**Remote-controlled cat toy car**

**Who and why**
- For owners of indoor cats who want a toy that plays alone or by remote. A pet brand sells it online, 200,000 sets a year.
- Such toys come back because they arrive broken, jam with hair or get stuck.

**What it does**
- Roams alone, backs away from obstacles, wakes at a cat's touch, and obeys its remote from 8 m without aiming.
- Runs at 0.9 m/s or more on hard floors, and turns round in a dead end 150 mm wide.
- Carries two soft teasers, 6 g together, on an upright holder. They are swapped by hand and must not tip it back at a start.
- Does not stay lying on its roof.
- Plays for 0.6 h per charge. Rating: 3.7 V, 1.2 W.
- The set includes a spare teaser.

**Size and mass**
- Car: at most 85 × 75 × 50 mm and 110 g; 95 mm long and 100 mm high with the teaser holder.
- Remote: at most 130 × 50 × 20 mm, including a soft aerial-style stick.

**Handling**
- Forepaws on the roof: 25 N. Thumb on the front window: 50 N; on the power control: 30 N.
- Upward knocks: 50 N at a driven wheel, 40 N under the nose.
- Paw against a wheel's rim, sideways: 15 N. Tug at the teaser holder: 5 N.
- Hair comes off the wheels without tools.
- Anything tall comes off by hand for the parcel.

**Must fit**
- USB-C charging plugs with grips up to 12.35 × 6.5 mm.
- Shop-bought batteries in the remote; a coin cell only behind a door to UL 4200A.

**Making**
- The maker is a plastics moulder with a hand-assembly line.
- Its moulds are two-plate, with straight side slides.
- Every car is tried while still open, so that faults don't ship.

# The design

**Turning round behind the sofa**

The 150 mm dead end decides the layout. A car with a steered front axle, 85 mm long on 36.6 mm wheels, has a wheelbase of about 48 mm. At 30 degrees of lock its rear axle runs on a radius of 48 / tan 30° = 83 mm, so one sweep needs more than 166 mm. Two wheels driven separately, with a passive support under the nose, turn about the middle of the axle. The nose lies 53 mm ahead of it, so the body sweeps a 106 mm circle.

The nose runs on a fixed acetal roller, 10.6 mm across, on a 1.5 mm steel pin. A swivelling castor would not skid in turns, but adds a second joint for hair to jam. Without teasers, the roller carries about 0.29 N. With friction of 0.3 at 45 mm from the axle, skidding takes 3.9 mN m. The tyres give 2 × 0.186 N × 24.1 mm = 9.0 mN m at normal current.

**Two motors between the flanks**

The body is a capsule of 24 mm radius with its sides cut flat at ±19 mm, which leaves 34.2 mm inside. Two N20-size motors end to end take 2 × 16.3 = 32.6 mm and leave no room for gears. So they lie one above the other, 10.3 mm ahead of the axle, and face opposite ways. Each gear train then has the width beside its own motor's nose.

At 530 rpm a 36.6 mm wheel runs at 1.02 m/s. The motor turns at about 13,400 rpm then, so the ratio is 25.2. A single stage from a 9-tooth pinion of module 0.4 would need a wheel 91 mm across. Three stages, 9:27, 9:27 and 10:28, keep every wheel under 12 mm. Module 0.3 would leave 0.57 mm of rim round the pinion's 1 mm bore; module 0.4 leaves 0.93 mm.

The gears, case and covers are moulded acetal. Case and cover also form the greased plain bearings of the 3 mm output shafts.

**Keeping the nose down**

At 0.14 A, less 0.05 A idle, a motor of 2 mN m per ampere gives each wheel 0.09 × 2 × 25.2 × 0.75 = 3.4 mN m, or 6.8 for both. At the 0.43 A limit it is about 14 mN m each. The car's weight holds the nose down with an estimated 11 mN m when it carries 6 g of teasers. Full current would rear it, so the controller ramps every start and reversal at 0.14 A. The full torque is kept for throwing a fallen car upright.

That 11 mN m includes a sintered steel weight of 10.7 g, about 40 mm ahead of the axle, which adds 4.2. Without it the margin over 6.8 is gone.

**Wheels that come off for hair**

A wheel screwed to its shaft would need a tool. Instead, two jaws in the ABS hub catch in a groove of the shaft. They let go at an estimated 17 to 27 N, above the 15 N paw load. A hexagon 3.5 mm long drives the hub, and the hub cap guides the shaft's tip, which steadies the wheel against tilting. A skirt on the hub overlaps the bearing to keep hair out.

A 50 N knock acts at the tread, 5.55 mm outside the middle of the outer bearing. That is 278 N mm on a section modulus of 2.65 mm³, or 105 MPa. A 15 N paw at the tyre's edge bends the hexagon with 15 × 18.3 = 275 N mm on 1.83 mm³, or 150 MPa. Cold-drawn C10C yields at about 300 MPa, so it bears either load once; fatigue at the hexagon's sharp shoulder is to be worked out. The silicone tyres are moulded 3% small at rim and neck and stretched over keyed hubs.

**A body that works open**

A body split left and right would put the seam through the window, and would have to be closed before everything sat in place. I part it at its widest line, 21 mm above the floor. A two-plate mould forms each half, with slides for the holes in the flanks. The price is a hairline round the nose.

The shells are ABS, 2 mm thick. Posts under the roof stand on tubes of the lower shell, so paws on the roof press on columns; four screws come up through these. Silicone panels cover the flanks, which stay closed behind them with 1 mm of ABS.

The window is 1.1 mm of dark polycarbonate that passes infrared, bonded in a rebate. Behind it an emitter and a 38 kHz receiver look for obstacles. A black baffle reaches to within 0.1 mm of the window, except at its lower edge, so that the window's reflection doesn't blind the receiver.

**The teaser holder**

A rigid mast could snap in a parcel or under a cat. The tail is one TPU moulding with a ring, and its oblong plug pushes into the roof by hand. It is meant to be stiff enough to prop a fallen car on a tyre. Nylon clips with split eyes hook the teasers on.

**Power and wiring**

A 300 mAh lithium pouch holds 0.3 × 3.7 = 1.11 Wh, or 0.92 h at 1.2 W. It stands upright ahead of the gear case, where its weight helps the nose. Peak current is about 0.91 A, of which the motors take 2 × 0.43 = 0.86 A; the cell's plug is rated for 1 A with AWG 28 leads, so its warming with these AWG 30 ones is to be tested.

The charging port in the belly is 12.8 × 6.9 mm, under a tethered TPU cover. The main board lies above the drive; small boards stand behind the window and the left flank. The main board's four plugs are all different. No lead crosses a moving joint, and all stay with the lower shell.

**The remote**

Radio needs no aiming, so it is chosen over infrared; its chips and aerials are not drawn. Two AAA cells under the board would make the remote about 22 mm thick; a CR2032 keeps it at 16. Its door hooks under the wall at one end and has a captive screw at the other. A rocking ring pad works four switches. The stick is soft TPE, trapped between the halves.

**Assembly and service**

The roller holder goes into the lower shell, with the weight screwed down onto it. The charging cover, small boards and button follow, then the finished drive on two pegs and two screws, the main board and the cell. The leads are plugged into the main board from above, and the open car is tried. Then the roof, panels, wheels and tail go on. The owner can remove wheels, tail and teasers. With the wheels and side panels off, four screws open the body.

**Check against the brief**

- Speed: 1.02 m/s by calculation at 3.7 V. At 3 V, where the controller stops the car, it is at best 1.02 × 3 / 3.7 = 0.83 m/s: missed. The cut-off must rise or the gearing become faster; then to be tested, above all with the cell nearly empty.
- Dead end: met, 106 mm for the body; the soft teasers trail wider.
- Obstacles, waking, 8 m of radio: to be tested.
- Not staying on its roof: to be tested.
- Teasers without tipping: 11 against 6.8 mN m, less what the inertia of the high teasers takes; an estimate to be tested.
- Play time: 0.92 h with a new cell if the 1.2 W holds; to be tested.
- 1.2 W: unchecked, the motors would take 2 × 0.14 × 3.7 = 1.04 W on a rug, and the electronics take up to 0.06 × 3.7 = 0.22 W, with the loss of a linear regulator. Together that is 1.26 W, just over the rating. So while driving, the controller must shorten the motors' pulses to hold them to 1.2 − 0.22 = 0.98 W, which costs a little speed on rugs. That limit isn't in the model yet, so the rating is missed as drawn; to be tested once it is in.
- Car size: met, 74 × 67 × 45 mm; with the tail, 83 mm long and 87 mm high.
- Car mass: about 95 g, to be weighed.
- Remote size: met, 115 × 41.5 × 16 mm.
- Handling loads: the shaft holds a single load; shells, window, roller, jaws and tail are to be tested. The power switch bottoms before the button meets its stop, so the 30 N thumb lands on the switch: the stop must take over sooner, or the switch be rated for that.
- Hair without tools: provided for at the driven wheels; the pull is to be tested. The nose roller's pin is pressed in, and must be changed to one that comes out by hand.
- Tall part removable: the tail unplugs by hand; the pull is to be tested, as it must also hold 5 N.
- Shop-bought battery: met, with one CR2032.
- Spare teaser: the set has a tuft and a worm, so none is spare when the car carries two; a third must be added.
- USB-C grip: met, with 0.4 mm or more to spare across each way; a grip with square corners only just clears the port's rounded ones.
- UL 4200A: the door is laid out for it; to be tested.
- Tried open: met by the layout, but the window comes with the roof, so the trial needs a loose one.
- 200,000 a year: not shown; mould cavities and assembly time are to be worked out.

Weak spots that stay open: there is no slip clutch, so a jammed wheel loads the teeth until the controller cuts the motor; their strength has yet to be calculated. A hard knock can dislodge a wheel, which the buyer must be asked about. The roller skids in turns. The belly clears the floor by only 2.5 mm and the roller's cheeks by 2 mm, which will ground on deep rugs. Toys that get stuck come back, so on such rugs the need is missed. Before release the buyer is to be asked how deep a pile the car must cross; for more clearance, which the model doesn't have, the car's height and the hold on its nose have to be worked out again. Nothing is sealed against water.

design.py (build123d, millimetres) builds the pieces and their assembly, and ends with product, the parts list, where each made piece names the folder of its shop programs. Its other words: bodies: what moves as one, the first standing still; joins: how the copies of a body hold; joints: a tree, each at 0 in the pose drawn; holds_by: the pair that keeps a setting, or hand, or load; lifted: off the floor for this move; couples: gears, screws, belts and cables; followers: pushed along until they touch; rolls: how it runs on the floor; cables: drawn only; order: each copy with the way it comes from, and how far; show: about six seconds of the product at work; along: threaded on before the wire is fixed; beside: lies by the product; flexes: a piece that bends as the hinge; limbs: a latch, tab or flap that bends as part of its piece; carries: the load of its use; yearly: how many are made in a year; spec: the ratings, loads, sizes and flows of such a product; turn: leaves its place by turning; drives: what moves each axis; tools: tool points with their payload. Part 1 of 3:

FILE: design.py
"""Remote-controlled cat toy car, with its remote and a spare teaser. The car drives toward -y; +x is its left side."""

import math
import random
from functools import cache

from build123d import *


# Mouldings and their screws
WALL, SHELL_WALL = 1.5, 2
RIB, THIN_WALL = 1.0, 1.2
DRAFT = 0.6  # degrees
PLAY = 0.05  # round a piece that is only located
SCREW_D, SCREW_L, SCREW_HEAD_D, SCREW_HEAD_H = 1.7, 6, 3.2, 1.4  # pan-head tapping screws
LONG_L = 12  # the screw through the nose weight
PILOT_SHARE, PILOT_DEPTH = 0.8, 5.6  # the pilot's share of the screw's diameter, and its depth
SCREW_PLAY = 0.2
CLEAR_D = SCREW_D + SCREW_PLAY
POST_D = 3.5
WELL_D = SCREW_HEAD_D + SCREW_PLAY  # sinks a screw's head
BOARD_T = 1.0

# Body: a capsule with flat flanks and a flattened belly
BODY_R = 24
NOSE_Y, STERN_Y = -29, -3  # centres of its two round ends
SEAM_Z = 21  # the shells part at the widest line, which leaves a hairline round the nose
BELLY_Z = 2.5
FLANK_X = 19
FLANK_IN_X = 17.1  # the shells are closed behind the panels
FLANK_EDGE_R = 1.2
LIP_H, LIP_HALF = 1.3, 15  # centres the upper shell at nose and stern
SHELL_SCREWS = [(s * x, y) for x, y in ((13.3, -25.2), (7, 10.3)) for s in (-1, 1)]
TUBE_D = WELL_D + 2 * RIB
POST_Z, POST_BORE = 30, 7.6  # where the lower shell's tubes meet the upper shell's posts

# Side panels and button
PANEL_R, PANEL_Z = 12.7, 21.7
PANEL_FRONT_Y, PANEL_REAR_Y = -29.9, -1.8
PANEL_FACE_X = 19.2
PANEL_SEAT_X = 18.1  # the floor of the panel's recess
STUD_D, STUD_BARB, STUD_HEAD_L, STUD_R = 2, 0.5, 1.2, 10.6  # barbed studs button the panel's rim to the flank
STUD_FRONT_TURNS, STUD_REAR_TURNS, STUD_RUN = (90, 135, 225, 270), (45, 90), [(-16, 1), (-21.5, -1)]  # round both ends, and along the top and the bottom
RIBBING_PITCH, RIBBING_LEAN, RIBBING_W, RIBBING_DEPTH, RIBBING_MARGIN = 1.55, 25, 0.5, 0.3, 1.1
FIELD_Y, FIELD_L, FIELD_H = -26.8, 21.5, 6.4  # smooth field on the right panel
BUTTON_Y, BUTTON_L, BUTTON_H = -29.2, 15, 10.5
BUTTON_FLANGE, BUTTON_FLANGE_T, BUTTON_SEAT_X, BUTTON_HEEL_Y, BUTTON_STEM_D = 1.2, 1, 17, -22.7, 2
KEY_PLAY = 0.15

# The charging cover's lifting tab, under the left panel
TAB_X, TAB_W, TAB_Z = 17, 4, 4.4

# Visor
VISOR_HALF, VISOR_Y, VISOR_Z = 13.3, -27.4, 23.6  # half its width, its upper edge, its lower edge
VISOR_TOP_R, VISOR_LOW_R = 4.2, 6.2
VISOR_T = 1.1
LEDGE_W = 1.2

# Wheels; stations along the axle are measured from the car's middle
WHEEL_R = 18.3
AXLE_Z = WHEEL_R
TREAD_X, TREAD_R, CROWN_R, CROWN_FROM = 24.1, 2.6, 15.3, 29.5
TYRE_T = 5
CAP_R, CAP_X, CAP_DOME, CAP_SEAT_X = 6.7, 33, 0.5, 32
FLUTES, FLUTE_R, FLUTE_DEPTH, FLUTE_SWEEP = 24, 2.6, 0.35, 32
HUB_BACK_X, HUB_RIM_R, HUB_NECK_R, HUB_CUP_R = 22.2, 13.3, 5.5, 4.2
TYRE_KEYS, TYRE_KEY_W, TYRE_KEY_H, TYRE_STRETCH = 6, 2, 0.8, 0.03
SKIRT_X, SKIRT_R = 19.6, 3  # keeps hair off the shaft
JAW_X0, JAW_X1, JAW_T, JAW_TIP_T, JAW_W, JAW_TIP_W = 24.2, 30.2, 1.3, 0.8, 3.4, 2.4
BARB_W, BARB_H, BARB_LAND, BARB_RAMP = 1.35, 0.28, 0.25, 45  # the ramp's angle to the axle
HUB_PLAY, CAP_BOSS_X = 0.05, 30.5  # on the hexagon and on the shaft's tip

# Output shaft
SHAFT_D, SHAFT_END_X, SHAFT_TIP_X = 3, 5.6, 32.4
HEX_AF, HEX_X0, HEX_X1 = 2.6, 20.7, 24.7
STEM_D, NECK_D, NECK_X0, NECK_X1 = 2.5, 2, 28.8, 30
BARB_CREST_X = NECK_X1 - BARB_H / math.tan(math.radians(BARB_RAMP))

# Gear train, 25.2 to 1
MODULE = 0.4  # a pinion of module 0.3 leaves only a thin rim round its bore
PRESSURE_ANGLE, SHIFT, BACKLASH = 20, 0.3, 0.05
STAGES = [(9, 27), (9, 27), (10, 28)]
ROOT_FILLET = 0.16  # the height of the round between two teeth of a wheel; half of it on a pinion
WEB_R0, WEB_R1, WEB_SINK = 2, 4, 0.2  # a sunk ring in each wheel's face takes the gates' marks
PIN_D, PIN_L, PIN_PLAY = 1, 8, 0.1
SECOND_PIN_X = 8.8
PRESS, PINION_PRESS, PIN_PRESS = 0.04, 0.02, 0.015  # output gear and pinion sit on knurls; over the crests this stretches them by 1.4 and 2%
MOTOR_RISE = 5.6  # the left motor lies above the axle, the right one below
CENTRES = [MODULE * (pinion + wheel) / 2 for pinion, wheel in STAGES]
SECOND_Y = -CENTRES[2]
FIRST_Y = SECOND_Y - CENTRES[1]
MOTOR_Y = FIRST_Y + math.sqrt(CENTRES[0] ** 2 - MOTOR_RISE**2)
PINION_X0, PINION_X1, ROTOR_FLOAT, PINION_RECESS_D = 9.25, 10.85, 0.35, 5.2
FIRST_X0, FIRST_X1 = 9.4, 12.85
SECOND_X0, SECOND_X1 = 11.2, 15.8
OUTPUT_X0, OUTPUT_X1, OUTPUT_HUB_X, OUTPUT_HUB_D = 12.9, 15.7, 16.6, 5
WHEEL_FACE, END_PLAY = 1.5, 0.1

# Motors of the N20 size, and the case round them
MOTOR_D, MOTOR_FLATS, MOTOR_L, MOTOR_SHAFT_D = 12, 10, 15, 1
MOTOR_NOSE_D, MOTOR_NOSE_L, MOTOR_TAIL_D, MOTOR_TAIL_L, MOTOR_TAG_X = 4, 0.7, 4.6, 1.3, 4.3
FLOOR_X0, FLOOR_X1 = 8.2, 9.2
COVER_X0, COVER_X1, COVER_R, COVER_BULGE_R = 15.9, 16.9, 7.4, 3.9
EAR_RISE, EAR_T, EAR_D = 9.3, 1.5, 4.8
BEARING_PLAY, BEARING_D, BEARING_END_X = 0.1, 5.4, 20.4
COLLAR_D, COLLAR_X = 7.3, 19.1  # it lies in a notch of both flanks, which take the wheel's knocks
WIRE_SLOT = 2.6
LUG_X, LUG_YS, LUG_T, LUG_SLOT = 5, (-19.4, 5.2), 2, 1.8  # four forked lugs lie on posts of the lower shell
LUG_ENDS = [(-21.1, -17.2), (2.2, 7.2)]
DRIVE_SCREWS = [(LUG_X, LUG_YS[0]), (-LUG_X, LUG_YS[1])]
DRIVE_PEGS = [(-x, y) for x, y in DRIVE_SCREWS]
LUG_FACE = LUG_T / 2 + 0.03  # at the screw, with the draft

# Nose roller
ROLLER_R, ROLLER_W, ROLLER_Y = 5.3, 3.6, -45
AXLE_D, AXLE_L, AXLE_X, AXLE_KNURL = 1.5, 7, -3.1, 1.7
HOLDER_HALF, HOLDER_FRONT_Y, HOLDER_REAR_Y, HOLDER_TOP_Z = 4.4, -50.8, -35.5, 12.4
CHEEK_X, CHEEK_R, CHEEK_HEEL_Y = 4, 3.3, -39.5
ROLLER_GAP, ROLLER_PLAY = 0.25, 0.2
HOLDER_SCREW_Y = -37.6

# Nose weight, on the roller holder's pocket
WEIGHT_HALF, WEIGHT_FRONT_Y, WEIGHT_REAR_Y, WEIGHT_Z, WEIGHT_H = 7.6, -48.6, -31.2, 14, 6.4

# Tail
TAIL_Y, TAIL_LEAN = 13.2, 18.5
TAIL_Z = SEAM_Z + math.sqrt(BODY_R**2 - (TAIL_Y - STERN_Y) ** 2)
RING_AT, RING_R, RING_WIRE = 41, 8.7, 2.9
TAIL_LOW_D, TAIL_HIGH_D = 3.9, 3
ROOT_W, ROOT_L, ROOT_H = 12, 9.4, 6
PLUG_Y, PLUG_W, PLUG_T, PLUG_END_Z, BEAD, BEAD_H = 12.7, 5, 3, 33, 0.4, 1.6

# Teasers
CLIP_D, CLIP_CUP_L = 8.8, 10
CLIP_BORE_D, CLIP_BORE_L = 6.6, 8.6
EYE_L, EYE_T, EYE_W = 12, 1.3, 2.4
EYE_GAP, EYE_LEAD = 2, 24  # the split, and the angle of each side of its mouth
CLIP_DROOP = 42
WIRE_AT, GAP_AT = CLIP_CUP_L + EYE_L - EYE_T - RING_WIRE / 2, CLIP_CUP_L + 5.7  # the tail's ring in the eye, and the split that it came in by
TUFT_L, TUFT_SPREAD, TUFT_STRANDS, TUFT_BEND, TUFT_SWAY = 29, 34, 130, 8, 36
WORM_R, WORM_SEGMENTS = 8, 30

# Cell 602030 in its pocket
CELL_T, CELL_W, CELL_L, CELL_HEAD = 6, 20, 31.5, 4.5
CELL_BACK_Y, CELL_Z, CELL_SWELL, CELL_SIDE = -22.8, 5.6, 0.6, 0.5
TAPE_T, TAPE_W, TAPE_H, TAPE_R, TAPE_Z = 0.5, 14, 14, 1, 15
POCKET_TOP_Z, GUARD_Z = 23, 21

# Boards and what stands on them
MAIN_W, MAIN_L, MAIN_CORNER, MAIN_Y, MAIN_Z = 32, 29.2, 4, -7.2, 30.2
MAIN_HOLES = [(0, -12.4), (0, 12.4)]
MAIN_SOCKETS = {"front": (7, -7.8, -12, 180), "cell": (2, 4.2, -6.2, 180), "side": (3, 8.4, -12, 180), "motors": (4, 5.4, 9.4, 0)}  # pins, x, y, turn
NOTCH_X, NOTCH_W, NOTCH_L = 4.2, 3.4, 1.4  # holds the motor leads at the board's rear edge
FRONT_W, FRONT_H, FRONT_Y, FRONT_Z = 14.4, 17.6, -40, 29.8
EYE_X, EYE_RISE, LAMP_RISE, LEAD_PITCH = 3.3, 1.6, 6.6, 2.54
RECEIVER_W, RECEIVER_L, RECEIVER_SPAN, RECEIVER_H = 5, 4, 7.2, 4  # Everlight IRM-H638T
BAFFLE_BORE, BAFFLE_REACH, BAFFLE_PEG_D, BAFFLE_GAP = 4, 11, 1.4, 0.1
BAFFLE_PEGS = [(0.4, EYE_RISE + 2.2), (0.4, EYE_RISE - 2.2)]
FRONT_SOCKET = (7, 0, -5, 0)
FRONT_SLOT_Z = 26
SIDE_X, SIDE_L, SIDE_H, SIDE_Y, SIDE_Z = 11.6, 14.6, 20.6, -35.7, 21.7
SIDE_SOCKET = (3, 1.6, 7.4, 0)
SWITCH_Y = -31
POWER_L, POWER_W, POWER_BODY_H, POWER_H, POWER_BUTTON_D = 4.2, 3.2, 1.7, 2.5, 2.1  # C&K PTS810
SLOT_DEPTH, SLOT_TOP_Z = 0.7, 20.5
USB_W, USB_T, USB_L, USB_MOUTH_W, USB_MOUTH_T = 8.94, 3.26, 6.8, 8.34, 2.56  # USB Type-C receptacle
USB_Y, USB_Z = -37.2, 10.4
USB_X = SIDE_X - USB_T / 2
PORT_L, PORT_W, PORT_R = 12.8, 6.9, 0.7  # room for the 12.35 x 6.5 grip of a USB Type-C plug, even with square corners
FLAP_T, FLAP_LIP, FLAP_PLUG, FLAP_GRIP = 1, 0.7, 2.8, 0.15  # the cover's plug is so much larger than the port, all round
FLAP_LEAD = 0.3  # the chamfer that leads the plug in
TETHER_X, TETHER_Y, TETHER_W, TETHER_D, TETHER_BARB, TETHER_Z = 9, -19.2, 3.4, 3, 0.55, 6
STRAP_Y = -25.5  # the middle of the strap's free length
SH_PITCH, SH_T, ZH_PITCH, ZH_T = 1, 2.9, 1.5, 3.7  # JST SH, and JST ZH for the cell
SOCKET_H, PLUG_H, SOCKET_DEPTH, SOCKET_PRESS = 4.25, 6.3, 3, 0.04  # top entry
LEAD_D, LEAD_BEND = 0.6, 1.9
TACT_W, TACT_H, TACT_BODY_H, TACT_BUTTON_D, TACT_SPAN, TACT_TRAVEL = 6, 4.3, 3.5, 3.5, 9, 0.25

# Remote: its keys face +z, its rod points toward +y
REMOTE_W, REMOTE_L, REMOTE_T, REMOTE_EDGE_R, REMOTE_SEAM_Z = 41, 67, 15.2, 5.2, 7.5
PAD_Y = (REMOTE_L - REMOTE_W) / 2
PAD_D, PAD_TOP_Z, CENTRE_D, ARROW = 29.5, 16, 15, 3.4
PAD_FLANGE_Z, PAD_FLANGE, PAD_TILT, SWITCH_R, KEY_LIFT = 11.9, 1.2, 1.25, 11.2, 0.3
ROD_X, ROD_D, ROD_L = 11, 4, 48
ROD_NECK_D, ROD_COLLAR_D = 3, 5.6
SPEED_Y, SPEED_L, SPEED_H = -6.5, 8, 3.4  # in the left edge
SPEED_PLAY, SPEED_PROUD, SPEED_FLANGE_H, SPEED_FLANGE_Y = 0.2, 0.5, 2.8, -0.9
SIDE_TACT_X, SIDE_TACT_W, SIDE_TACT_L, SIDE_TACT_H, SIDE_TACT_NOSE = -15.5, 3.5, 2.9, 1.35, 0.65
REMOTE_BOARD_W, REMOTE_BOARD_L, REMOTE_BOARD_Z = 34.8, 58.8, 5.7
REMOTE_SCREWS = [(-15.1, 2), (15.1, 2)]
COIN_D, COIN_H, COIN_CAN_H, COIN_POLE_D, COIN_Y, COIN_Z = 20, 3.2, 2.9, 17.6, -9, 1.4  # CR2032
COIN_WELL_D, COIN_WELL_X = 20.6, 0.25  # off centre, so that the plus contact presses the cell against its far wall
DOOR_W, DOOR_L, DOOR_T = 25, 34, 2.2
DOOR_SCREW_Y = COIN_Y + 13.4
HOOK_W, HOOK_REACH, HOOK_SWING = 5.6, 1.5, 12  # the door's far end hooks under the wall
CAPTIVE_D, CAPTIVE_L, CAPTIVE_NECK_D, CAPTIVE_NECK_L, CAPTIVE_HEAD_D, CAPTIVE_HEAD_H = 2, 4, 1.4, 1.6, 3.5, 1.2
CAPTIVE_LIP_D, CAPTIVE_LIP_T, INSERT_D, INSERT_L = 1.6, 0.4, 3, 3
CONTACT_T, CONTACT_W, CONTACT_FOOT, CONTACT_R, CONTACT_PRESS = 0.3, 3, 2, 0.9, 0.5
LEG, LEG_SLOT = 0.8, 1.2  # each contact has a leg through the board
MINUS_ARM, MINUS_TIP, MINUS_ANGLE, MINUS_ROOT = 9.5, 1.2, 9, 3.6
PLUS_ARM, PLUS_TIP, PLUS_W, PLUS_DROP = 8, 1.5, 1.6, 2.8
FLARE_ANGLE, FLARE_L = 35, 0.8  # the lead-in for the cell
MINUS_RUNS = [(MINUS_ANGLE, MINUS_ARM), (-MINUS_ANGLE, MINUS_TIP)]
PLUS_RUNS = [(90, PLUS_DROP - CONTACT_R - CONTACT_T)]

SLOPE = math.tan(math.radians(DRAFT))
BASE = (Align.CENTER, Align.CENTER, Align.MIN)
HANG = (Align.CENTER, Align.CENTER, Align.MAX)


# ---------------------------------------------------------------- features that recur


def polar(r, angle, about=(0, 0)):
    return about[0] + r * math.cos(math.radians(angle)), about[1] + r * math.sin(math.radians(angle))


def post(x, y, d, tip, root):
    """A round boss or core pin, d across at its tip, that grows toward its root by the draft."""
    with BuildPart() as boss:
        with Locations(Plane((x, y, tip), z_dir=(0, 0, root - tip))):
            Cone(d / 2, d / 2 + abs(root - tip) * SLOPE, abs(root - tip), align=BASE)
    return boss.part


def drafted(outline, x, y, tip, root):
    """An outline that stands on z = root and narrows toward z = tip."""
    with BuildPart() as prism:
        extrude(outline, amount=abs(tip - root), taper=DRAFT)
    return Plane((x, y, root), (1, 0, 0), (0, 0, tip - root)) * prism.part


def block(x0, x1, y0, y1, tip, root, r=0):
    """A rib, pad or pocket with these sizes at its tip, drafted toward its root; r rounds its corners."""
    grow = abs(root - tip) * SLOPE
    width, length = abs(x1 - x0) + 2 * grow, abs(y1 - y0) + 2 * grow
    with BuildSketch() as outline:
        if not r:
            Rectangle(width, length)
        elif 2 * r < min(abs(x1 - x0), abs(y1 - y0)) - 0.01:
            RectangleRounded(width, length, r + grow)
        else:
            SlotOverall(max(width, length), min(width, length), rotation=90 * (length > width))
    return drafted(outline.sketch, (x0 + x1) / 2, (y0 + y1) / 2, tip, root)


def oval(x, y, length, width, tip, root):
    """A round-ended pad or pocket, long in x or y."""
    return block(x - length / 2, x + length / 2, y - width / 2, y + width / 2, tip, root, min(length, width) / 2)


def pilot(x, y, mouth, way, depth=PILOT_DEPTH):
    """The cored hole for a tapping screw, with its lead-in."""
    with BuildPart() as hole:
        with Locations(Plane((x, y, mouth), z_dir=(0, 0, way))):
            Cone((PILOT_SHARE * SCREW_D + depth * SLOPE) / 2, (PILOT_SHARE * SCREW_D - depth * SLOPE) / 2, depth, align=BASE)
            Cone(SCREW_D / 2, PILOT_SHARE * SCREW_D / 2, 0.3, align=BASE)
    return hole.part


def turned(*points):
    """A body of revolution about z through (radius, z) points."""
    with BuildPart() as body:
        with BuildSketch(Plane.XZ):
            Polygon(*points, align=None)
        revolve(axis=Axis.Z)
    return body.part


# ---------------------------------------------------------------- the body's skin


@cache
def hull(side, inset=0):
    """The capsule above (1) or below (-1) the seam, so far under its skin."""
    r = BODY_R - inset
    bend = r if side > 0 else SEAM_Z - BELLY_Z - inset
    with BuildPart() as quarter:
        with BuildSketch(Plane.XZ.offset(-NOSE_Y)) as profile:
            with BuildLine():
                CenterArc((r - bend, SEAM_Z), bend, 0, 90 * side)
                Polyline((r, SEAM_Z), (0, SEAM_Z), (0, SEAM_Z + side * bend), *([(r - bend, SEAM_Z - bend)] if side < 0 else []))
            make_face()
        revolve(axis=Axis((0, NOSE_Y, 0), (0, 0, -1)), revolution_arc=180)
        mirror(about=Plane.XZ.offset(-(NOSE_Y + STERN_Y) / 2))
        extrude(profile.sketch + profile.sketch.mirror(Plane.YZ), amount=STERN_Y - NOSE_Y, dir=(0, 1, 0))
    return quarter.part


def between_flanks(side, half):
    """All that lies within this half width at the seam, drafted away from it."""
    return block(-half + 30 * SLOPE, half - 30 * SLOPE, -70, 40, SEAM_Z + 30 * side, SEAM_Z)


@cache
def skin(side):
    with BuildPart() as body:
        add(hull(side))
        add(between_flanks(side, FLANK_X), mode=Mode.INTERSECT)
        flanks = [f for f in body.faces().filter_by(GeomType.PLANE) if abs(f.normal_at().X) > 0.9]
        fillet([e for f in flanks for e in f.edges() if abs(e.center().Z - SEAM_Z) > 0.1], FLANK_EDGE_R)
    return body.part


def panel_outline(grow):
    """The side panel's outline, in y and z."""
    with BuildSketch() as outline:
        with Locations(((PANEL_FRONT_Y + PANEL_REAR_Y) / 2, PANEL_Z)):
            SlotCenterToCenter(PANEL_REAR_Y - PANEL_FRONT_Y, 2 * (PANEL_R + grow))
    return outline.sketch


def studs():
    """Where the panel's studs stand, in y and z; the two at its ends lie on the seam. The gear cover leaves no room behind the wheel's lower half."""
    ends = [polar(STUD_R, turn, (y, PANEL_Z)) for y, turns in ((PANEL_FRONT_Y, STUD_FRONT_TURNS), (PANEL_REAR_Y, STUD_REAR_TURNS)) for turn in turns]
    return [*ends, *[(y, PANEL_Z + s * STUD_R) for y, s in STUD_RUN], (PANEL_FRONT_Y - STUD_R, SEAM_Z), (PANEL_REAR_Y + STUD_R, SEAM_Z)]


def button_outline(grow):
    """The button's outline, in y and z."""
    with BuildSketch() as outline:
        with Locations((BUTTON_Y, PANEL_Z)):
            SlotOverall(BUTTON_L + 2 * grow, BUTTON_H + 2 * grow)
    return outline.sketch


@cache
def bare_shell(side):
    """Hollow; each flank has a recess and stud holes for its panel, and a notch on the seam for the bearing; the left one has another for the button."""
    seat = COLLAR_D / 2
    with BuildPart() as shell:
        add(skin(side))
        add(hull(side, SHELL_WALL) & between_flanks(side, FLANK_IN_X), mode=Mode.SUBTRACT)
        for s in (-1, 1):
            extrude(Plane.YZ.offset(s * PANEL_SEAT_X) * panel_outline(PLAY), amount=s * WALL, mode=Mode.SUBTRACT)
        with BuildSketch(Plane.YZ):
            with Locations((0, AXLE_Z)):
                Circle(seat)
            if side < 0:
                Polygon(*[(s * y, z) for s in (1, -1) for y, z in ((seat, AXLE_Z), (seat + 0.1, SEAM_Z - 0.6), (seat + 0.5, SEAM_Z + 0.1))[::s]], align=None)
            with Locations(*studs()):
                Circle(STUD_D / 2 + PLAY)
        extrude(amount=BODY_R, both=True, mode=Mode.SUBTRACT)
        extrude(Plane.YZ * button_outline(KEY_PLAY), amount=BODY_R, mode=Mode.SUBTRACT)
    return shell.part


@cache
def visor_window(grow=0):
    """The visor's outline, grown by so much: its upper corners are rounded in plan, its lower ones as seen from ahead."""
    half, sill = VISOR_HALF + grow, VISOR_Z - grow
    with BuildPart() as window:
        add(block(-half + 0.1, half - 0.1, -70, VISOR_Y + grow - 0.2, SEAM_Z, SEAM_Z + BODY_R + 1, VISOR_TOP_R + grow))
        with BuildSketch(Plane.XZ):
            with Locations((0, sill)):
                RectangleRounded(2 * half + 0.5, 2 * BODY_R, VISOR_LOW_R + grow, align=(Align.CENTER, Align.MIN))
        extrude(amount=60, mode=Mode.INTERSECT)
    return window.part


def holder_plug(grow=0, top=HOLDER_TOP_Z):
    return block(-HOLDER_HALF - grow, HOLDER_HALF + grow, HOLDER_FRONT_Y - grow, HOLDER_REAR_Y + grow, top, 0, HOLDER_HALF + grow)


def port_pocket(grow=0, more=0):
    """The recess under the charging socket."""
    return block(USB_X - PORT_W / 2 - grow, USB_X + PORT_W / 2 + grow, USB_Y - PORT_L / 2 - grow, USB_Y + PORT_L / 2 + grow, USB_Z + more, 0, max(PORT_R + grow, 0.3))


@cache
def flap_outline(grow=0):
    """The charging cover in plan: a flap, a strap, and a pad for its stud."""
    with BuildPart() as outline:
        add(port_pocket(FLAP_LIP + grow))
        add(block(TETHER_X - TETHER_W / 2 - grow, TETHER_X + TETHER_W / 2 + grow, USB_Y, TETHER_Y, USB_Z, 0))
        add(post(TETHER_X, TETHER_Y, TETHER_D + 2 * (FLAP_LIP + grow), USB_Z, 0))
    return outline.part


def tail_slot(grow=0, end=PLUG_END_Z):
    return oval(0, PLUG_Y, PLUG_W + 2 * grow, PLUG_T + 2 * grow, end, SEAM_Z + BODY_R)


# ---------------------------------------------------------------- shells and covers


@cache
def make_upper_shell():
    roof = SEAM_Z + BODY_R
    with BuildPart() as fittings:
        for x, y in SHELL_SCREWS:
            add(post(x, y, POST_D, POST_Z, roof))
        add(block(SIDE_X + 0.3, SIDE_X + 0.3 + RIB, SIDE_Y + SIDE_L / 2 - 1.6, SHELL_SCREWS[1][1] - 1, SIDE_Z + SIDE_H / 2 + PLAY, roof))  # holds the side board down
        add(tail_slot(RIB + 0.1))
        add(hull(1, WALL / 2), mode=Mode.INTERSECT)
    with BuildPart() as rebate:
        add(visor_window(PLAY))
        add(hull(1, VISOR_T), mode=Mode.SUBTRACT)
    with BuildPart() as shell:
        add(bare_shell(1))
        add(fittings.part)
        add(rebate.part, mode=Mode.SUBTRACT)
        add(visor_window(-LEDGE_W) - hull(1, SHELL_WALL + 0.3), mode=Mode.SUBTRACT)
        add(tail_slot(0, PLUG_END_Z - 1), mode=Mode.SUBTRACT)
        for x, y in SHELL_SCREWS:
            add(pilot(x, y, POST_Z, 1, POST_BORE), mode=Mode.SUBTRACT)
    return shell.part


@cache
def make_lower_shell():
    cell_front, wall_y = CELL_BACK_Y - CELL_T - CELL_SWELL, CELL_BACK_Y + TAPE_T + 0.1
    side_front, side_rear, side_foot = SIDE_Y - SIDE_L / 2, SIDE_Y + SIDE_L / 2, SIDE_Z - SIDE_H / 2
    front_foot, lip_r, lug_z = FRONT_Z - FRONT_H / 2, BODY_R - SHELL_WALL - 0.1, AXLE_Z - LUG_FACE
    main_posts = [(x, MAIN_Y + y) for x, y in MAIN_HOLES]
    with BuildPart() as fittings:
        for x, y in SHELL_SCREWS:
            add(post(x, y, TUBE_D, POST_Z, 0))
        # the cell's pocket: a wall for its tape, a guard toward the nose weight, and two ribs under it
        add(block(-FLOOR_X0 + 0.5, FLOOR_X0 - 0.5, wall_y, wall_y + RIB - 0.1, POCKET_TOP_Z, 0))
        add(block(-WEIGHT_HALF, WEIGHT_HALF, cell_front - RIB - 0.2, cell_front - 0.2, GUARD_Z, 0))
        for s in (-1, 1):
            add(block(s * 3.5, s * (3.5 + RIB), cell_front - 0.5, wall_y + 0.5, CELL_Z, 0))
        # posts for the drive and the main board: the front ones lean on the cell's wall, and webs tie the drive's rear ones to the tubes
        for x, y, top in [*[(x, y, lug_z) for x, y in DRIVE_SCREWS + DRIVE_PEGS], *[(x, y, MAIN_Z) for x, y in main_posts]]:
            add(post(x, y, POST_D, top, 0) if y > 0 else block(x - POST_D / 2, x + POST_D / 2, wall_y + 0.25, y + POST_D / 2, top, 0, POST_D / 2))
        for s in (-1, 1):
            add(block(s * LUG_X, s * (LUG_X + THIN_WALL), LUG_YS[1], SHELL_SCREWS[-1][1], lug_z - 1, 0))
        for x, y in DRIVE_PEGS:
            with Locations((x, y, lug_z)):
                add(turned((0, 0), (LUG_SLOT / 2 - PLAY, 0), (LUG_SLOT / 2 - PLAY, LUG_T), (LUG_SLOT / 2 - 0.45, LUG_T + 0.8), (0, LUG_T + 0.8)))
        add(holder_plug(RIB + PLAY, WEIGHT_Z))
        add(port_pocket(RIB + 0.1, side_foot - USB_Z))
        add(post(TETHER_X, TETHER_Y, TETHER_D + 2 * WALL, TETHER_Z, 0))
        # slotted posts for the two small boards
        for s in (-1, 1):
            add(block(s * (FRONT_W / 2 - SLOT_DEPTH), s * (FRONT_W / 2 + RIB - 0.1), FRONT_Y - BOARD_T - RIB, FRONT_Y + RIB, FRONT_SLOT_Z, 0))
        add(block(SIDE_X - RIB - 0.1, SIDE_X + BOARD_T + RIB, side_front - RIB, side_front + SLOT_DEPTH, SLOT_TOP_Z, 0, 0.6))
        add(block(CELL_W / 2 + CELL_SIDE, SIDE_X + BOARD_T + RIB + 0.1, side_rear - SLOT_DEPTH, side_rear + 2.4, SLOT_TOP_Z - 3, 0))
        add(block(CELL_W / 2 + CELL_SIDE, SIDE_X - 0.15, side_rear - SLOT_DEPTH, side_rear + 2.4, SLOT_TOP_Z, 0))
        add(hull(-1, WALL / 2) + block(-FLANK_X, FLANK_X, -45, 15, POST_Z + 1, SEAM_Z), mode=Mode.INTERSECT)
    with BuildPart() as lip:
        add(oval(0, (NOSE_Y + STERN_Y) / 2, 2 * lip_r, STERN_Y - NOSE_Y + 2 * lip_r, SEAM_Z + LIP_H, SEAM_Z))
        add(hull(-1, WALL / 2))
        add(oval(0, (NOSE_Y + STERN_Y) / 2, 2 * (lip_r - RIB - 0.25), STERN_Y - NOSE_Y + 2 * (lip_r - RIB - 0.25), 0, SEAM_Z + 2 * LIP_H), mode=Mode.SUBTRACT)
        add(block(-LIP_HALF, LIP_HALF, -60, 30, SEAM_Z + 2 * LIP_H, 0), mode=Mode.INTERSECT)
    with BuildPart() as shell:
        add(bare_shell(-1))
        add(lip.part)
        add(fittings.part)
        add(holder_plug(PLAY), mode=Mode.SUBTRACT)
        add(port_pocket(), mode=Mode.SUBTRACT)
        add(flap_outline(2 * PLAY) - hull(-1, FLAP_T), mode=Mode.SUBTRACT)
        add(oval(USB_X - 0.05, USB_Y, USB_T + 0.2, USB_W + 0.3, USB_Z, side_foot + 0.01), mode=Mode.SUBTRACT)
        add(block(-FRONT_W / 2 - PLAY, FRONT_W / 2 + PLAY, FRONT_Y - BOARD_T - 0.02, FRONT_Y + 0.02, front_foot, POST_Z), mode=Mode.SUBTRACT)
        add(block(SIDE_X - 0.02, SIDE_X + BOARD_T + 0.02, side_front - PLAY, side_rear + PLAY, side_foot + 0.02, SEAM_Z), mode=Mode.SUBTRACT)
        for x, y in SHELL_SCREWS:
            add(post(x, y, WELL_D, POST_Z - WALL, 0), mode=Mode.SUBTRACT)
        with Locations(*[(x, y, POST_Z) for x, y in SHELL_SCREWS], (0, HOLDER_SCREW_Y, WEIGHT_Z)):
            Cylinder(CLEAR_D / 2, 4, mode=Mode.SUBTRACT)
        with Locations((TETHER_X, TETHER_Y, TETHER_Z)):
            Cylinder(TETHER_D / 2 + PLAY, 8, mode=Mode.SUBTRACT)
        for x, y in DRIVE_SCREWS:
            add(pilot(x, y, lug_z, -1), mode=Mode.SUBTRACT)
        for x, y in main_posts:
            add(pilot(x, y, MAIN_Z, -1, PILOT_DEPTH + 0.5), mode=Mode.SUBTRACT)
    return shell.part


@cache
def make_visor():
    with BuildPart() as visor:
        add(hull(1))
        add(hull(1, VISOR_T), mode=Mode.SUBTRACT)
        add(visor_window(), mode=Mode.INTERSECT)
    return visor.part


@cache
def side_panel(left):
    """A soft skin on the closed flank. The left one's outside faces +z; x and y are the car's y and z. The right one is its mirror image with a smooth field."""
    r, catch = STUD_D / 2, FLANK_IN_X - PLAY
    with BuildSketch() as plain:
        with Locations((BUTTON_Y if left else FIELD_Y, PANEL_Z)):
            SlotOverall(*((BUTTON_L + 1.6, BUTTON_H + 1.6) if left else (FIELD_L, FIELD_H)))
        with Locations((0, AXLE_Z)):
            Circle(COLLAR_D / 2 + RIBBING_MARGIN)
    with BuildSketch(Plane.XY.offset(PANEL_FACE_X)) as grooves:
        with Locations(Location(((PANEL_FRONT_Y + PANEL_REAR_Y) / 2, PANEL_Z), RIBBING_LEAN)):
            with GridLocations(RIBBING_PITCH, 0, 31, 1):
                Rectangle(RIBBING_W, 4 * PANEL_R)
        add(panel_outline(-RIBBING_MARGIN), mode=Mode.INTERSECT)
        add(plain.sketch, mode=Mode.SUBTRACT)
    with BuildPart() as panel:
        extrude(Plane.XY.offset(PANEL_SEAT_X) * panel_outline(0), amount=PANEL_FACE_X - PANEL_SEAT_X)
        fillet(panel.faces().sort_by(Axis.Z)[-1].edges(), 0.3)
        extrude([f for f in grooves.sketch.faces() if f.area > 0.5], amount=RIBBING_DEPTH, dir=(0, 0, -1), mode=Mode.SUBTRACT)
        with Locations(*studs()):
            add(turned((0, PANEL_SEAT_X), (r, PANEL_SEAT_X), (r, catch), (r + STUD_BARB, catch), (r + STUD_BARB, catch - 0.3), (r - 0.2, catch - STUD_HEAD_L), (0, catch - STUD_HEAD_L)))
        with Locations((0, AXLE_Z, PANEL_SEAT_X)):
            Cylinder(COLLAR_D / 2, 4, align=BASE, mode=Mode.SUBTRACT)
        if left:
            extrude(Plane.XY.offset(PANEL_SEAT_X) * button_outline(KEY_PLAY + PLAY), amount=4, mode=Mode.SUBTRACT)
        else:
            mirror(about=Plane.XZ, mode=Mode.REPLACE)
    return panel.part


def make_left_panel():
    return side_panel(True)


def make_right_panel():
    return side_panel(False)


def make_power_button():
    """A hard key, flush with the panel; x and y are the car's y and z. Its flange lies behind the flank, and the screw tube stops its rear end."""
    back, tip = BUTTON_SEAT_X - BUTTON_FLANGE_T, SIDE_X + BOARD_T + POWER_H
    tube_x, tube_y = SHELL_SCREWS[1]
    with BuildPart() as button:
        extrude(Plane.XY.offset(BUTTON_SEAT_X) * button_outline(0), amount=PANEL_FACE_X - BUTTON_SEAT_X)
        fillet(button.faces().sort_by(Axis.Z)[-1].edges(), 0.5)
        extrude(Plane.XY.offset(back) * button_outline(BUTTON_FLANGE), amount=BUTTON_FLANGE_T)
        chamfer(button.faces().filter_by(Plane.XY).sort_by(Axis.Z)[1].outer_wire().edges(), 0.3)
        with BuildSketch(Plane.XY.offset(back)):
            with Locations((BUTTON_Y - RIB / 2, PANEL_Z)):
                SlotOverall(BUTTON_L - 2 * THIN_WALL - RIB, BUTTON_H - 2 * THIN_WALL)
        extrude(amount=PANEL_FACE_X - THIN_WALL - back, mode=Mode.SUBTRACT)
        with Locations((BUTTON_HEEL_Y, PANEL_Z, COVER_X1 + TACT_TRAVEL + 0.1)):  # room for the gear cover
            Box(BUTTON_L, 2 * BUTTON_H, 3, align=(Align.MIN, Align.CENTER, Align.MAX), mode=Mode.SUBTRACT)
        with Locations((tube_y, PANEL_Z, tube_x + TACT_TRAVEL)):
            Cylinder(TUBE_D / 2 + 0.2, 2 * BUTTON_H, rotation=(90, 0, 0), mode=Mode.SUBTRACT)
        with Locations((SWITCH_Y, PANEL_Z)):
            add(turned((0, tip), (BUTTON_STEM_D / 2 - 0.4, tip), (BUTTON_STEM_D / 2, tip + 0.4), (BUTTON_STEM_D / 2 + 0.03, PANEL_FACE_X - RIB), (0, PANEL_FACE_X - RIB)))
    return button.part


@cache
def make_charging_cover():
    # A flap, flush with the belly, whose rim is squeezed into the port; its long strap ends in a barbed stud
    r, flap_x = TETHER_D / 2, USB_X + PORT_W / 2 + FLAP_LIP
    with BuildPart() as rim:
        add(port_pocket(FLAP_GRIP))
        add(port_pocket(-RIB, 1), mode=Mode.SUBTRACT)
        add(hull(-1, FLAP_T / 2), mode=Mode.INTERSECT)
        add(hull(-1, FLAP_PLUG), mode=Mode.SUBTRACT)
        outside = [e for f in rim.faces() if abs(f.normal_at().Z) < 0.1 and f.normal_at().dot(f.center() - Vector(USB_X, USB_Y)) > 0 for e in f.edges()]
        chamfer([e for f in rim.faces() if f.normal_at().Z > 0.3 for e in f.edges() if e in outside], FLAP_LEAD)
    with BuildPart() as tab:
        add(block(USB_X, flap_x - 0.2, USB_Y - TAB_W / 2, USB_Y + TAB_W / 2, TAB_Z, USB_Z))
        add(hull(-1, FLAP_T / 2), mode=Mode.SUBTRACT)
        add(oval((USB_X + TAB_X) / 2 + 1, USB_Y, TAB_X - USB_X - 2, TAB_W - 0.2, TAB_Z, TAB_Z + FLAP_T))
    with BuildPart() as cover:
        add(flap_outline())
        add(hull(-1), mode=Mode.INTERSECT)
        add(hull(-1, FLAP_T), mode=Mode.SUBTRACT)
        add(rim.part)
        add(tab.part)
        with Locations((TETHER_X, TETHER_Y, 0)):
            add(turned((0, BELLY_Z + FLAP_T), (r, BELLY_Z + FLAP_T), (r, TETHER_Z), (r + TETHER_BARB, TETHER_Z), (r + TETHER_BARB, TETHER_Z + 0.5), (r - 0.4, TETHER_Z + 2.2), (0, TETHER_Z + 2.2)))
    return cover.part


@cache
def make_nose_weight():
    # Keeps the roller down when the car starts with two teasers on its tail; two notches fit round the front board's posts
    with BuildPart() as weight:
        with BuildSketch() as outline:
            with Locations((0, (WEIGHT_FRONT_Y + WEIGHT_REAR_Y) / 2)):
                Rectangle(2 * WEIGHT_HALF, WEIGHT_REAR_Y - WEIGHT_FRONT_Y)
            fillet(outline.vertices().group_by(Axis.Y)[0], 3.5)
            with Locations(*[(s * WEIGHT_HALF, FRONT_Y - BOARD_T / 2) for s in (-1, 1)]):
                RectangleRounded(2 * (WEIGHT_HALF - FRONT_W / 2 + SLOT_DEPTH + 0.3), BOARD_T + 2 * RIB + 0.6, 0.3, mode=Mode.SUBTRACT)
            fillet([v for v in outline.vertices() if abs(v.X) > WEIGHT_HALF - 0.01 and v.Y > WEIGHT_FRONT_Y + 4], 0.6)
            with Locations((0, HOLDER_SCREW_Y)):
                Circle(CLEAR_D / 2 + PLAY, mode=Mode.SUBTRACT)
        extrude(amount=WEIGHT_H)
    return weight.part


# ---------------------------------------------------------------- drive: z is the station along the axle, x is the car's y


def teeth(count, shift):
    """A spur gear's outline, with a tooth on +x; each flank is the arc through three points of its involute, and each root is round."""
    r, angle = MODULE * count / 2, math.radians(PRESSURE_ANGLE)
    base, root, tip = r * math.cos(angle), r - MODULE * (1.25 - shift), r + MODULE * (1 + shift)
    foot = root + ROOT_FILLET / (2 if shift > 0 else 1)

    def half(at):
        roll = math.acos(min(base / at, 1))
        return math.degrees((MODULE * (math.pi / 2 + 2 * shift * math.tan(angle)) - BACKLASH) / (2 * r) + math.tan(angle) - angle - math.tan(roll) + roll)

    with BuildSketch() as outline:
        with BuildLine():
            for k in range(count):
                rising, falling = ([polar(at, 360 * k / count + s * half(at)) for at in (foot, (foot + tip) / 2, tip)] for s in (-1, 1))
                ThreePointArc(*rising)
                ThreePointArc(*falling)
                Line(rising[-1], falling[-1])
                ThreePointArc(falling[0], polar(root, 360 * (k + 0.5) / count), polar(foot, 360 * (k + 1) / count - half(foot)))
        make_face()
    return outline.sketch


def bore(d, z0, z1, lead=0.12):
    """A through bore with a lead-in at each end."""
    return turned((0, z0), (d / 2 + lead, z0), (d / 2, z0 + lead), (d / 2, z1 - lead), (d / 2 + lead, z1), (0, z1))


def web():
    """The sunk ring in a wheel's face."""
    return turned((WEB_R0 - WEB_SINK, 0), (WEB_R0, WEB_SINK), (WEB_R1, WEB_SINK), (WEB_R1 + WEB_SINK, 0))


@cache
def make_pinion():
    with BuildPart() as gear:
        extrude(teeth(STAGES[0][0], SHIFT), amount=PINION_X1 - PINION_X0)
        add(bore(MOTOR_SHAFT_D - PINION_PRESS, 0, PINION_X1 - PINION_X0), mode=Mode.SUBTRACT)
    return gear.part


@cache
def cluster(stage, length):
    with BuildPart() as gear:
        extrude(teeth(STAGES[stage][1], -SHIFT), amount=WHEEL_FACE)
        extrude(teeth(STAGES[stage + 1][0], SHIFT), amount=length)
        add(web(), mode=Mode.SUBTRACT)
        add(bore(PIN_D + PIN_PLAY, 0, length), mode=Mode.SUBTRACT)
    return gear.part


def make_first_cluster():
    return cluster(0, FIRST_X1 - FIRST_X0)


def make_second_cluster():
    return cluster(1, SECOND_X1 - SECOND_X0)


@cache
def make_output_gear():
    with BuildPart() as gear:
        extrude(teeth(STAGES[2][1], -SHIFT), amount=OUTPUT_X1 - OUTPUT_X0)
        Cylinder(OUTPUT_HUB_D / 2, OUTPUT_HUB_X - OUTPUT_X0, align=BASE)
        add(web(), mode=Mode.SUBTRACT)
        add(bore(SHAFT_D - PRESS, 0, OUTPUT_HUB_X - OUTPUT_X0, 0.2), mode=Mode.SUBTRACT)
    return gear.part


def shaft_profile(grooved=True):
    r, stem = SHAFT_D / 2, STEM_D / 2
    neck = [(stem, NECK_X0), (NECK_D / 2, NECK_X0), (NECK_D / 2, NECK_X1), (stem, NECK_X1)] if grooved else []
    return [(0, SHAFT_END_X), (r - 0.3, SHAFT_END_X), (r, SHAFT_END_X + 0.3), (r, HEX_X1 - 0.5), (stem, HEX_X1), *neck, (stem, SHAFT_TIP_X - 0.5), (stem - 0.3, SHAFT_TIP_X), (0, SHAFT_TIP_X)]


@cache
def make_output_shaft():
    """Knurled under the gear; a hexagon drives the hub, whose jaws catch in the neck, and the tip is guided in the hub's cap."""
    with BuildPart() as shaft:
        add(turned(*shaft_profile()))
        with BuildSketch(Plane.XY.offset(HEX_X0)):
            Circle(SHAFT_D)
            RegularPolygon(HEX_AF / 2, 6, major_radius=False, mode=Mode.SUBTRACT)
        extrude(amount=HEX_X1 - HEX_X0, mode=Mode.SUBTRACT)
    return shaft.part


def motor_outline(grow=0):
    with BuildSketch() as outline:
        Circle(MOTOR_D / 2 + grow)
        Rectangle(2 * MOTOR_D, MOTOR_FLATS + 2 * grow, mode=Mode.INTERSECT)
    return outline.sketch


def cover_outline(inset, z0, z1):
    return oval(FIRST_Y / 2, 0, 2 * (COVER_R - inset - (z1 - FLOOR_X1) * SLOPE) - FIRST_Y, 2 * (COVER_R - inset - (z1 - FLOOR_X1) * SLOPE), z1, z0)


def ears():
    with BuildSketch() as outline:
        SlotCenterToCenter(2 * EAR_RISE, EAR_D, rotation=90)
    return outline.sketch

@cache
def make_case_half():
    """Two of these, one turned over, shut both motors in; each carries one gear train on its outside, and two lugs at the axle's height."""
    seats = [(MOTOR_Y, s * MOTOR_RISE) for s in (-1, 1)]
    lean = FLOOR_X0 * SLOPE
    with BuildPart() as half:
        with BuildSketch(Plane.XY.offset(FLOOR_X0)):
            with Locations((FIRST_Y / 2, 0)):
                SlotCenterToCenter(-FIRST_Y, 2 * COVER_R)
            with Locations(*seats):
                add(motor_outline(RIB + 2 * lean + 0.1))
            add(ears())
            Rectangle(-MOTOR_Y, 2 * EAR_RISE + RIB, align=(Align.MAX, Align.CENTER))  # ties both ears to the motors' seats
        extrude(amount=FLOOR_X1 - FLOOR_X0)
        for x, y in seats:
            add(drafted(motor_outline(RIB + 2 * lean), x, y, 0, FLOOR_X0))
        for x, y in seats:
            add(drafted(motor_outline(lean + 0.02), x, y, FLOOR_X0, 0), mode=Mode.SUBTRACT)
        add(block(MOTOR_Y - 4, MOTOR_Y + 4, -1, 1, FLOOR_X0, 0), mode=Mode.SUBTRACT)
        add(block(MOTOR_Y + 4.5, MOTOR_Y + 8, -MOTOR_RISE - WIRE_SLOT / 2, -MOTOR_RISE + WIRE_SLOT / 2, FLOOR_X0, 0), mode=Mode.SUBTRACT)
        add(post(0, -EAR_RISE, POST_D, -FLOOR_X0, FLOOR_X0))
        with Locations((0, -EAR_RISE, FLOOR_X0)):  # the post's flared root
            Cone(POST_D / 2, EAR_D / 2 - 0.1, WALL, align=HANG)
        add(post(0, 0, BEARING_D, SHAFT_END_X - END_PLAY - RIB, FLOOR_X0))
        for x0, x1 in LUG_ENDS:
            add(block(x0, x1, -LUG_T / 2, LUG_T / 2, LUG_X - 2.2, FLOOR_X0))
        with BuildSketch(Plane.XZ):
            with Locations(*[(x, LUG_X - 2) for x in LUG_YS]):
                SlotCenterToCenter(4, LUG_SLOT, rotation=90)
        extrude(amount=LUG_T, both=True, mode=Mode.SUBTRACT)
        add(post(FIRST_Y, 0, 2.8, FIRST_X0 - END_PLAY, FLOOR_X1))
        add(post(SECOND_Y, 0, 2.7, SECOND_X0 - END_PLAY, FLOOR_X1))
        with Locations((FIRST_Y, 0, FLOOR_X0), (SECOND_Y, 0, SECOND_PIN_X)):
            Cylinder((PIN_D - PIN_PRESS) / 2, 4, align=BASE, mode=Mode.SUBTRACT)
        add(turned((0, SHAFT_END_X - END_PLAY), ((SHAFT_D + BEARING_PLAY) / 2, SHAFT_END_X - END_PLAY), ((SHAFT_D + BEARING_PLAY) / 2 + 0.04, FLOOR_X1 - 0.3), (SHAFT_D / 2 + 0.35, FLOOR_X1), (0, FLOOR_X1)), mode=Mode.SUBTRACT)
        with Locations((MOTOR_Y, MOTOR_RISE, FLOOR_X0)):
            Cylinder(MOTOR_NOSE_D / 2 + 0.02, RIB, align=BASE, mode=Mode.SUBTRACT)
        with Locations((MOTOR_Y, MOTOR_RISE, PINION_X0 - ROTOR_FLOAT)):
            Cylinder(PINION_RECESS_D / 2, RIB, align=BASE, mode=Mode.SUBTRACT)
        with Locations((0, EAR_RISE, FLOOR_X0)):
            Cylinder(CLEAR_D / 2, RIB, align=BASE, mode=Mode.SUBTRACT)
        add(pilot(0, -EAR_RISE, FLOOR_X1, -1), mode=Mode.SUBTRACT)
        add(pilot(0, -EAR_RISE, -FLOOR_X0, 1), mode=Mode.SUBTRACT)
    return half.part


@cache
def make_gear_cover():
    roof = PINION_X1 + ROTOR_FLOAT
    with BuildPart() as cover:
        add(cover_outline(0, FLOOR_X1, COVER_X1))
        fillet(cover.faces().sort_by(Axis.Z)[-1].edges(), 0.4)
        add(post(MOTOR_Y, MOTOR_RISE, 2 * COVER_BULGE_R, roof + THIN_WALL, FLOOR_X1))
        extrude(Plane.XY.offset(FLOOR_X1) * ears(), amount=EAR_T)
        add(post(0, 0, COLLAR_D - 0.08, COLLAR_X, COVER_X0))
        add(post(0, 0, BEARING_D, BEARING_END_X, COLLAR_X))
        chamfer(cover.faces().sort_by(Axis.Z)[-1].edges(), 0.3)
        add(cover_outline(THIN_WALL, FLOOR_X1, COVER_X0), mode=Mode.SUBTRACT)
        add(post(MOTOR_Y, MOTOR_RISE, 2 * (COVER_BULGE_R - THIN_WALL), roof, FLOOR_X1), mode=Mode.SUBTRACT)
        add(post(FIRST_Y, 0, 2.9, FIRST_X1 + END_PLAY, COVER_X0))
        with Locations((FIRST_Y, 0, FIRST_X1 + END_PLAY), (SECOND_Y, 0, COVER_X0)):
            Cone(PIN_D / 2 + 0.25, PIN_D / 2, 0.25, align=BASE, mode=Mode.SUBTRACT)
        with Locations((FIRST_Y, 0, FIRST_X1), (SECOND_Y, 0, FIRST_X1)):  # the shell's flank closes these holes
            Cylinder((PIN_D + 0.04) / 2, PIN_L, align=BASE, mode=Mode.SUBTRACT)
        add(post(0, 0, OUTPUT_HUB_D + 0.3, OUTPUT_HUB_X + END_PLAY, COVER_X0), mode=Mode.SUBTRACT)
        add(bore(SHAFT_D + BEARING_PLAY, OUTPUT_HUB_X + END_PLAY, BEARING_END_X, 0.2), mode=Mode.SUBTRACT)
        with Locations((0, EAR_RISE, FLOOR_X1), (0, -EAR_RISE, FLOOR_X1)):
            Cylinder(CLEAR_D / 2, EAR_T, align=BASE, mode=Mode.SUBTRACT)
    return cover.part


@cache
def make_motor():
    """The front face lies on z = 0; two solder tags stand on the end cap."""
    with BuildPart() as can:
        extrude(motor_outline(), amount=-MOTOR_L)
        fillet(can.faces().sort_by(Axis.Z)[-1].edges(), 0.4)
        Cylinder(MOTOR_NOSE_D / 2, MOTOR_NOSE_L, align=BASE)
        with Locations((0, 0, -MOTOR_L)):
            Cylinder(MOTOR_TAIL_D / 2, MOTOR_TAIL_L, align=HANG)
            with GridLocations(2 * MOTOR_TAG_X, 0, 2, 1):
                Box(0.3, 1.5, MOTOR_TAIL_L - 0.1, align=HANG)
        with Locations((0, 0, MOTOR_NOSE_L)):
            Cylinder(MOTOR_SHAFT_D / 2 + 0.02, MOTOR_L + 1.4, align=HANG, mode=Mode.SUBTRACT)
            with Locations((0, 0, -2.2)):
                Cylinder(3.6, MOTOR_L - 4, align=HANG, mode=Mode.SUBTRACT)
    return can.part


@cache
def make_motor_rotor():
    with BuildPart() as rotor:
        with Locations((0, 0, PINION_X1 - FLOOR_X0)):
            Cylinder(MOTOR_SHAFT_D / 2, PINION_X1 - FLOOR_X0 + MOTOR_L + 0.6, align=HANG)
        chamfer(rotor.faces().sort_by(Axis.Z)[-1].edges(), 0.1)
        with Locations((0, 0, MOTOR_NOSE_L - 2.3)):
            Cylinder(3.4, MOTOR_L - 4.2, align=HANG)
    return rotor.part


@cache
def pin(d, length):
    with BuildPart() as dowel:
        Cylinder(d / 2, length, align=BASE)
        chamfer(dowel.edges().filter_by(GeomType.CIRCLE), d / 10)
    return dowel.part


@cache
def screw(length=SCREW_L):
    r, head = SCREW_D / 2, SCREW_HEAD_D / 2
    with BuildPart() as body:
        add(turned((0, -length), (0.15, -length), (r, -length + 0.8 * SCREW_D), (r, 0), (head, 0), (head, 0.58 * SCREW_HEAD_H), (0.7 * head, SCREW_HEAD_H), (0, SCREW_HEAD_H)))
        with Locations((0, 0, SCREW_HEAD_H)):  # cross recess
            Box(SCREW_D, 0.4, SCREW_D / 2, align=HANG, mode=Mode.SUBTRACT)
            Box(0.4, SCREW_D, SCREW_D / 2, align=HANG, mode=Mode.SUBTRACT)
    return body.part


def make_captive_screw():
    r, neck, head = CAPTIVE_D / 2, CAPTIVE_NECK_D / 2, CAPTIVE_HEAD_D / 2
    with BuildPart() as body:
        add(turned((0, -CAPTIVE_L), (r - 0.25, -CAPTIVE_L), (r, -CAPTIVE_L + 0.25), (r, -CAPTIVE_NECK_L), (neck, -CAPTIVE_NECK_L), (neck, 0), (head, 0), (head, CAPTIVE_HEAD_H - 0.3), (head - 0.3, CAPTIVE_HEAD_H), (0, CAPTIVE_HEAD_H)))
        with Locations((0, 0, CAPTIVE_HEAD_H)):  # cross recess
            Box(CAPTIVE_D, 0.45, 0.8, align=HANG, mode=Mode.SUBTRACT)
            Box(0.45, CAPTIVE_D, 0.8, align=HANG, mode=Mode.SUBTRACT)
    return body.part


def make_insert():
    with BuildPart() as body:
        Cylinder(INSERT_D / 2, INSERT_L, align=HANG)
        Cylinder(CAPTIVE_D / 2, INSERT_L, align=HANG, mode=Mode.SUBTRACT)
    return body.part


# ---------------------------------------------------------------- wheels

TREAD_CENTRE = (WHEEL_R - TREAD_R, TREAD_X)
CROWN_CENTRE = polar(TREAD_R - CROWN_R, CROWN_FROM, TREAD_CENTRE)


def crown(depth, r):
    """The point at radius r, so far under the tyre's dome."""
    return r, CROWN_CENTRE[1] + math.sqrt((CROWN_R - depth) ** 2 - (r - CROWN_CENTRE[0]) ** 2)


@cache
def hub_form(under=0):
    """The hub as the tyre meets it: a neck, a dome and a notched rim; neck and rim are under size by this share."""
    shoulder, rim, neck = HUB_RIM_R - TYRE_KEY_H, HUB_RIM_R * (1 - under), HUB_NECK_R * (1 - under)
    with BuildPart() as form:
        with BuildSketch(Plane.XZ):
            with BuildLine():
                RadiusArc(crown(TYRE_T, neck), crown(TYRE_T, shoulder), CROWN_R - TYRE_T)
                Polyline(crown(TYRE_T, shoulder), (rim, HUB_BACK_X + WALL), (rim, HUB_BACK_X), (0, HUB_BACK_X), (0, CAP_SEAT_X), (neck - PLAY, CAP_SEAT_X), crown(TYRE_T, neck))
            make_face()
        revolve(axis=Axis.Z)
        with Locations((0, 0, HUB_BACK_X)):
            with PolarLocations(HUB_RIM_R, TYRE_KEYS):
                Box(2 * TYRE_KEY_H, TYRE_KEY_W, 6, align=BASE, mode=Mode.SUBTRACT)
    return form.part


def flute():
    """One of the shallow swept hollows in the tyre; it fades out toward the cap and the tread."""
    spots = [(crown(-FLUTE_R + depth, r), turn) for r, depth, turn in ((8.6, -0.15, 0), (15.6, FLUTE_DEPTH, FLUTE_SWEEP * 0.6), (19.75, -0.15, FLUTE_SWEEP))]
    with BuildPart() as tool:
        with BuildLine():
            path = ThreePointArc(*[(*polar(r, -turn * 0.6), z) for (r, z), turn in spots])
        with BuildSketch(Plane(path @ 0, z_dir=path % 0)):
            Circle(FLUTE_R)
        revolve(axis=Axis(path.arc_center, (path @ 0 - path.arc_center).cross(path % 0)), revolution_arc=math.degrees(path.length / path.radius))
    return tool.part


@cache
def make_tyre():
    # Stretched over the keyed hub, and shut in by the cap
    back = TREAD_X - TREAD_R
    with BuildPart() as tyre:
        with BuildSketch(Plane.XZ):
            with BuildLine():
                CenterArc(TREAD_CENTRE, TREAD_R, -90, 90 + CROWN_FROM)
                RadiusArc(crown(0, CAP_R + PLAY), polar(TREAD_R, CROWN_FROM, TREAD_CENTRE), CROWN_R)
                Polyline(crown(0, CAP_R + PLAY), (CAP_R + PLAY, CAP_SEAT_X), (HUB_NECK_R - 1, CAP_SEAT_X), (HUB_NECK_R - 1, HUB_BACK_X), (HUB_RIM_R - 0.2, HUB_BACK_X), (HUB_RIM_R + 0.3, back), (TREAD_CENTRE[0], back))
            make_face()
        revolve(axis=Axis.Z)
        add(hub_form(TYRE_STRETCH), mode=Mode.SUBTRACT)
        with PolarLocations(0, FLUTES):
            add(flute(), mode=Mode.SUBTRACT)
    return tyre.part


@cache
def make_hub():
    # Two tapered jaws catch in the shaft's neck; the wheel pulls off by hand, at 17 to 27 N, for clearing hair
    flat, stem, reach = (HEX_AF + HUB_PLAY) / 2, STEM_D / 2, HUB_RIM_R - TYRE_KEY_H - WALL
    mouth = stem + (JAW_X1 - NECK_X1) * math.tan(math.radians(BARB_RAMP))
    with BuildPart() as jaws:
        for x, width, thickness, lean in ((JAW_X0, JAW_W, JAW_T, 0), (JAW_X1, JAW_TIP_W, JAW_TIP_T, 0.06)):
            with BuildSketch(Plane.XY.offset(x)):
                with Locations((0, flat + lean + thickness / 2)):
                    Rectangle(width, thickness)
        loft()
        with BuildSketch(Plane.YZ):
            Polygon((flat, JAW_X0), (flat + 0.2, JAW_X0), (flat + 0.2, JAW_X1), (mouth, JAW_X1), (stem - BARB_H, BARB_CREST_X), (stem - BARB_H, BARB_CREST_X - BARB_LAND), (stem + 0.02, NECK_X0), align=None)
        extrude(amount=BARB_W / 2, both=True)
        mirror(about=Plane.XZ)
    with BuildPart() as hub:
        add(hub_form())
        with BuildSketch(Plane.XZ):
            with BuildLine():
                RadiusArc(crown(TYRE_T + WALL, HUB_NECK_R), crown(TYRE_T + WALL, reach), CROWN_R - TYRE_T - WALL)
                Polyline(crown(TYRE_T + WALL, reach), (reach + 0.1, HUB_BACK_X), (HUB_NECK_R - 0.1, HUB_BACK_X), crown(TYRE_T + WALL, HUB_NECK_R))
            make_face()
        revolve(axis=Axis.Z, mode=Mode.SUBTRACT)
        add(post(0, 0, 2 * (SKIRT_R + RIB), SKIRT_X, HUB_BACK_X))
        add(post(0, 0, 2 * SKIRT_R, HEX_X0, SKIRT_X), mode=Mode.SUBTRACT)
        add(post(0, 0, 2 * HUB_CUP_R - 0.2, JAW_X0, CAP_SEAT_X), mode=Mode.SUBTRACT)
        with BuildSketch(Plane.XY.offset(HEX_X0)):
            RegularPolygon(flat, 6, major_radius=False)
        extrude(amount=JAW_X0 - HEX_X0, mode=Mode.SUBTRACT)
        with Locations((0, 0, HEX_X0)):
            Cone(HEX_AF / 2 + 0.4, HEX_AF / 2, 0.4, align=BASE, mode=Mode.SUBTRACT)
        add(jaws.part)
    return hub.part
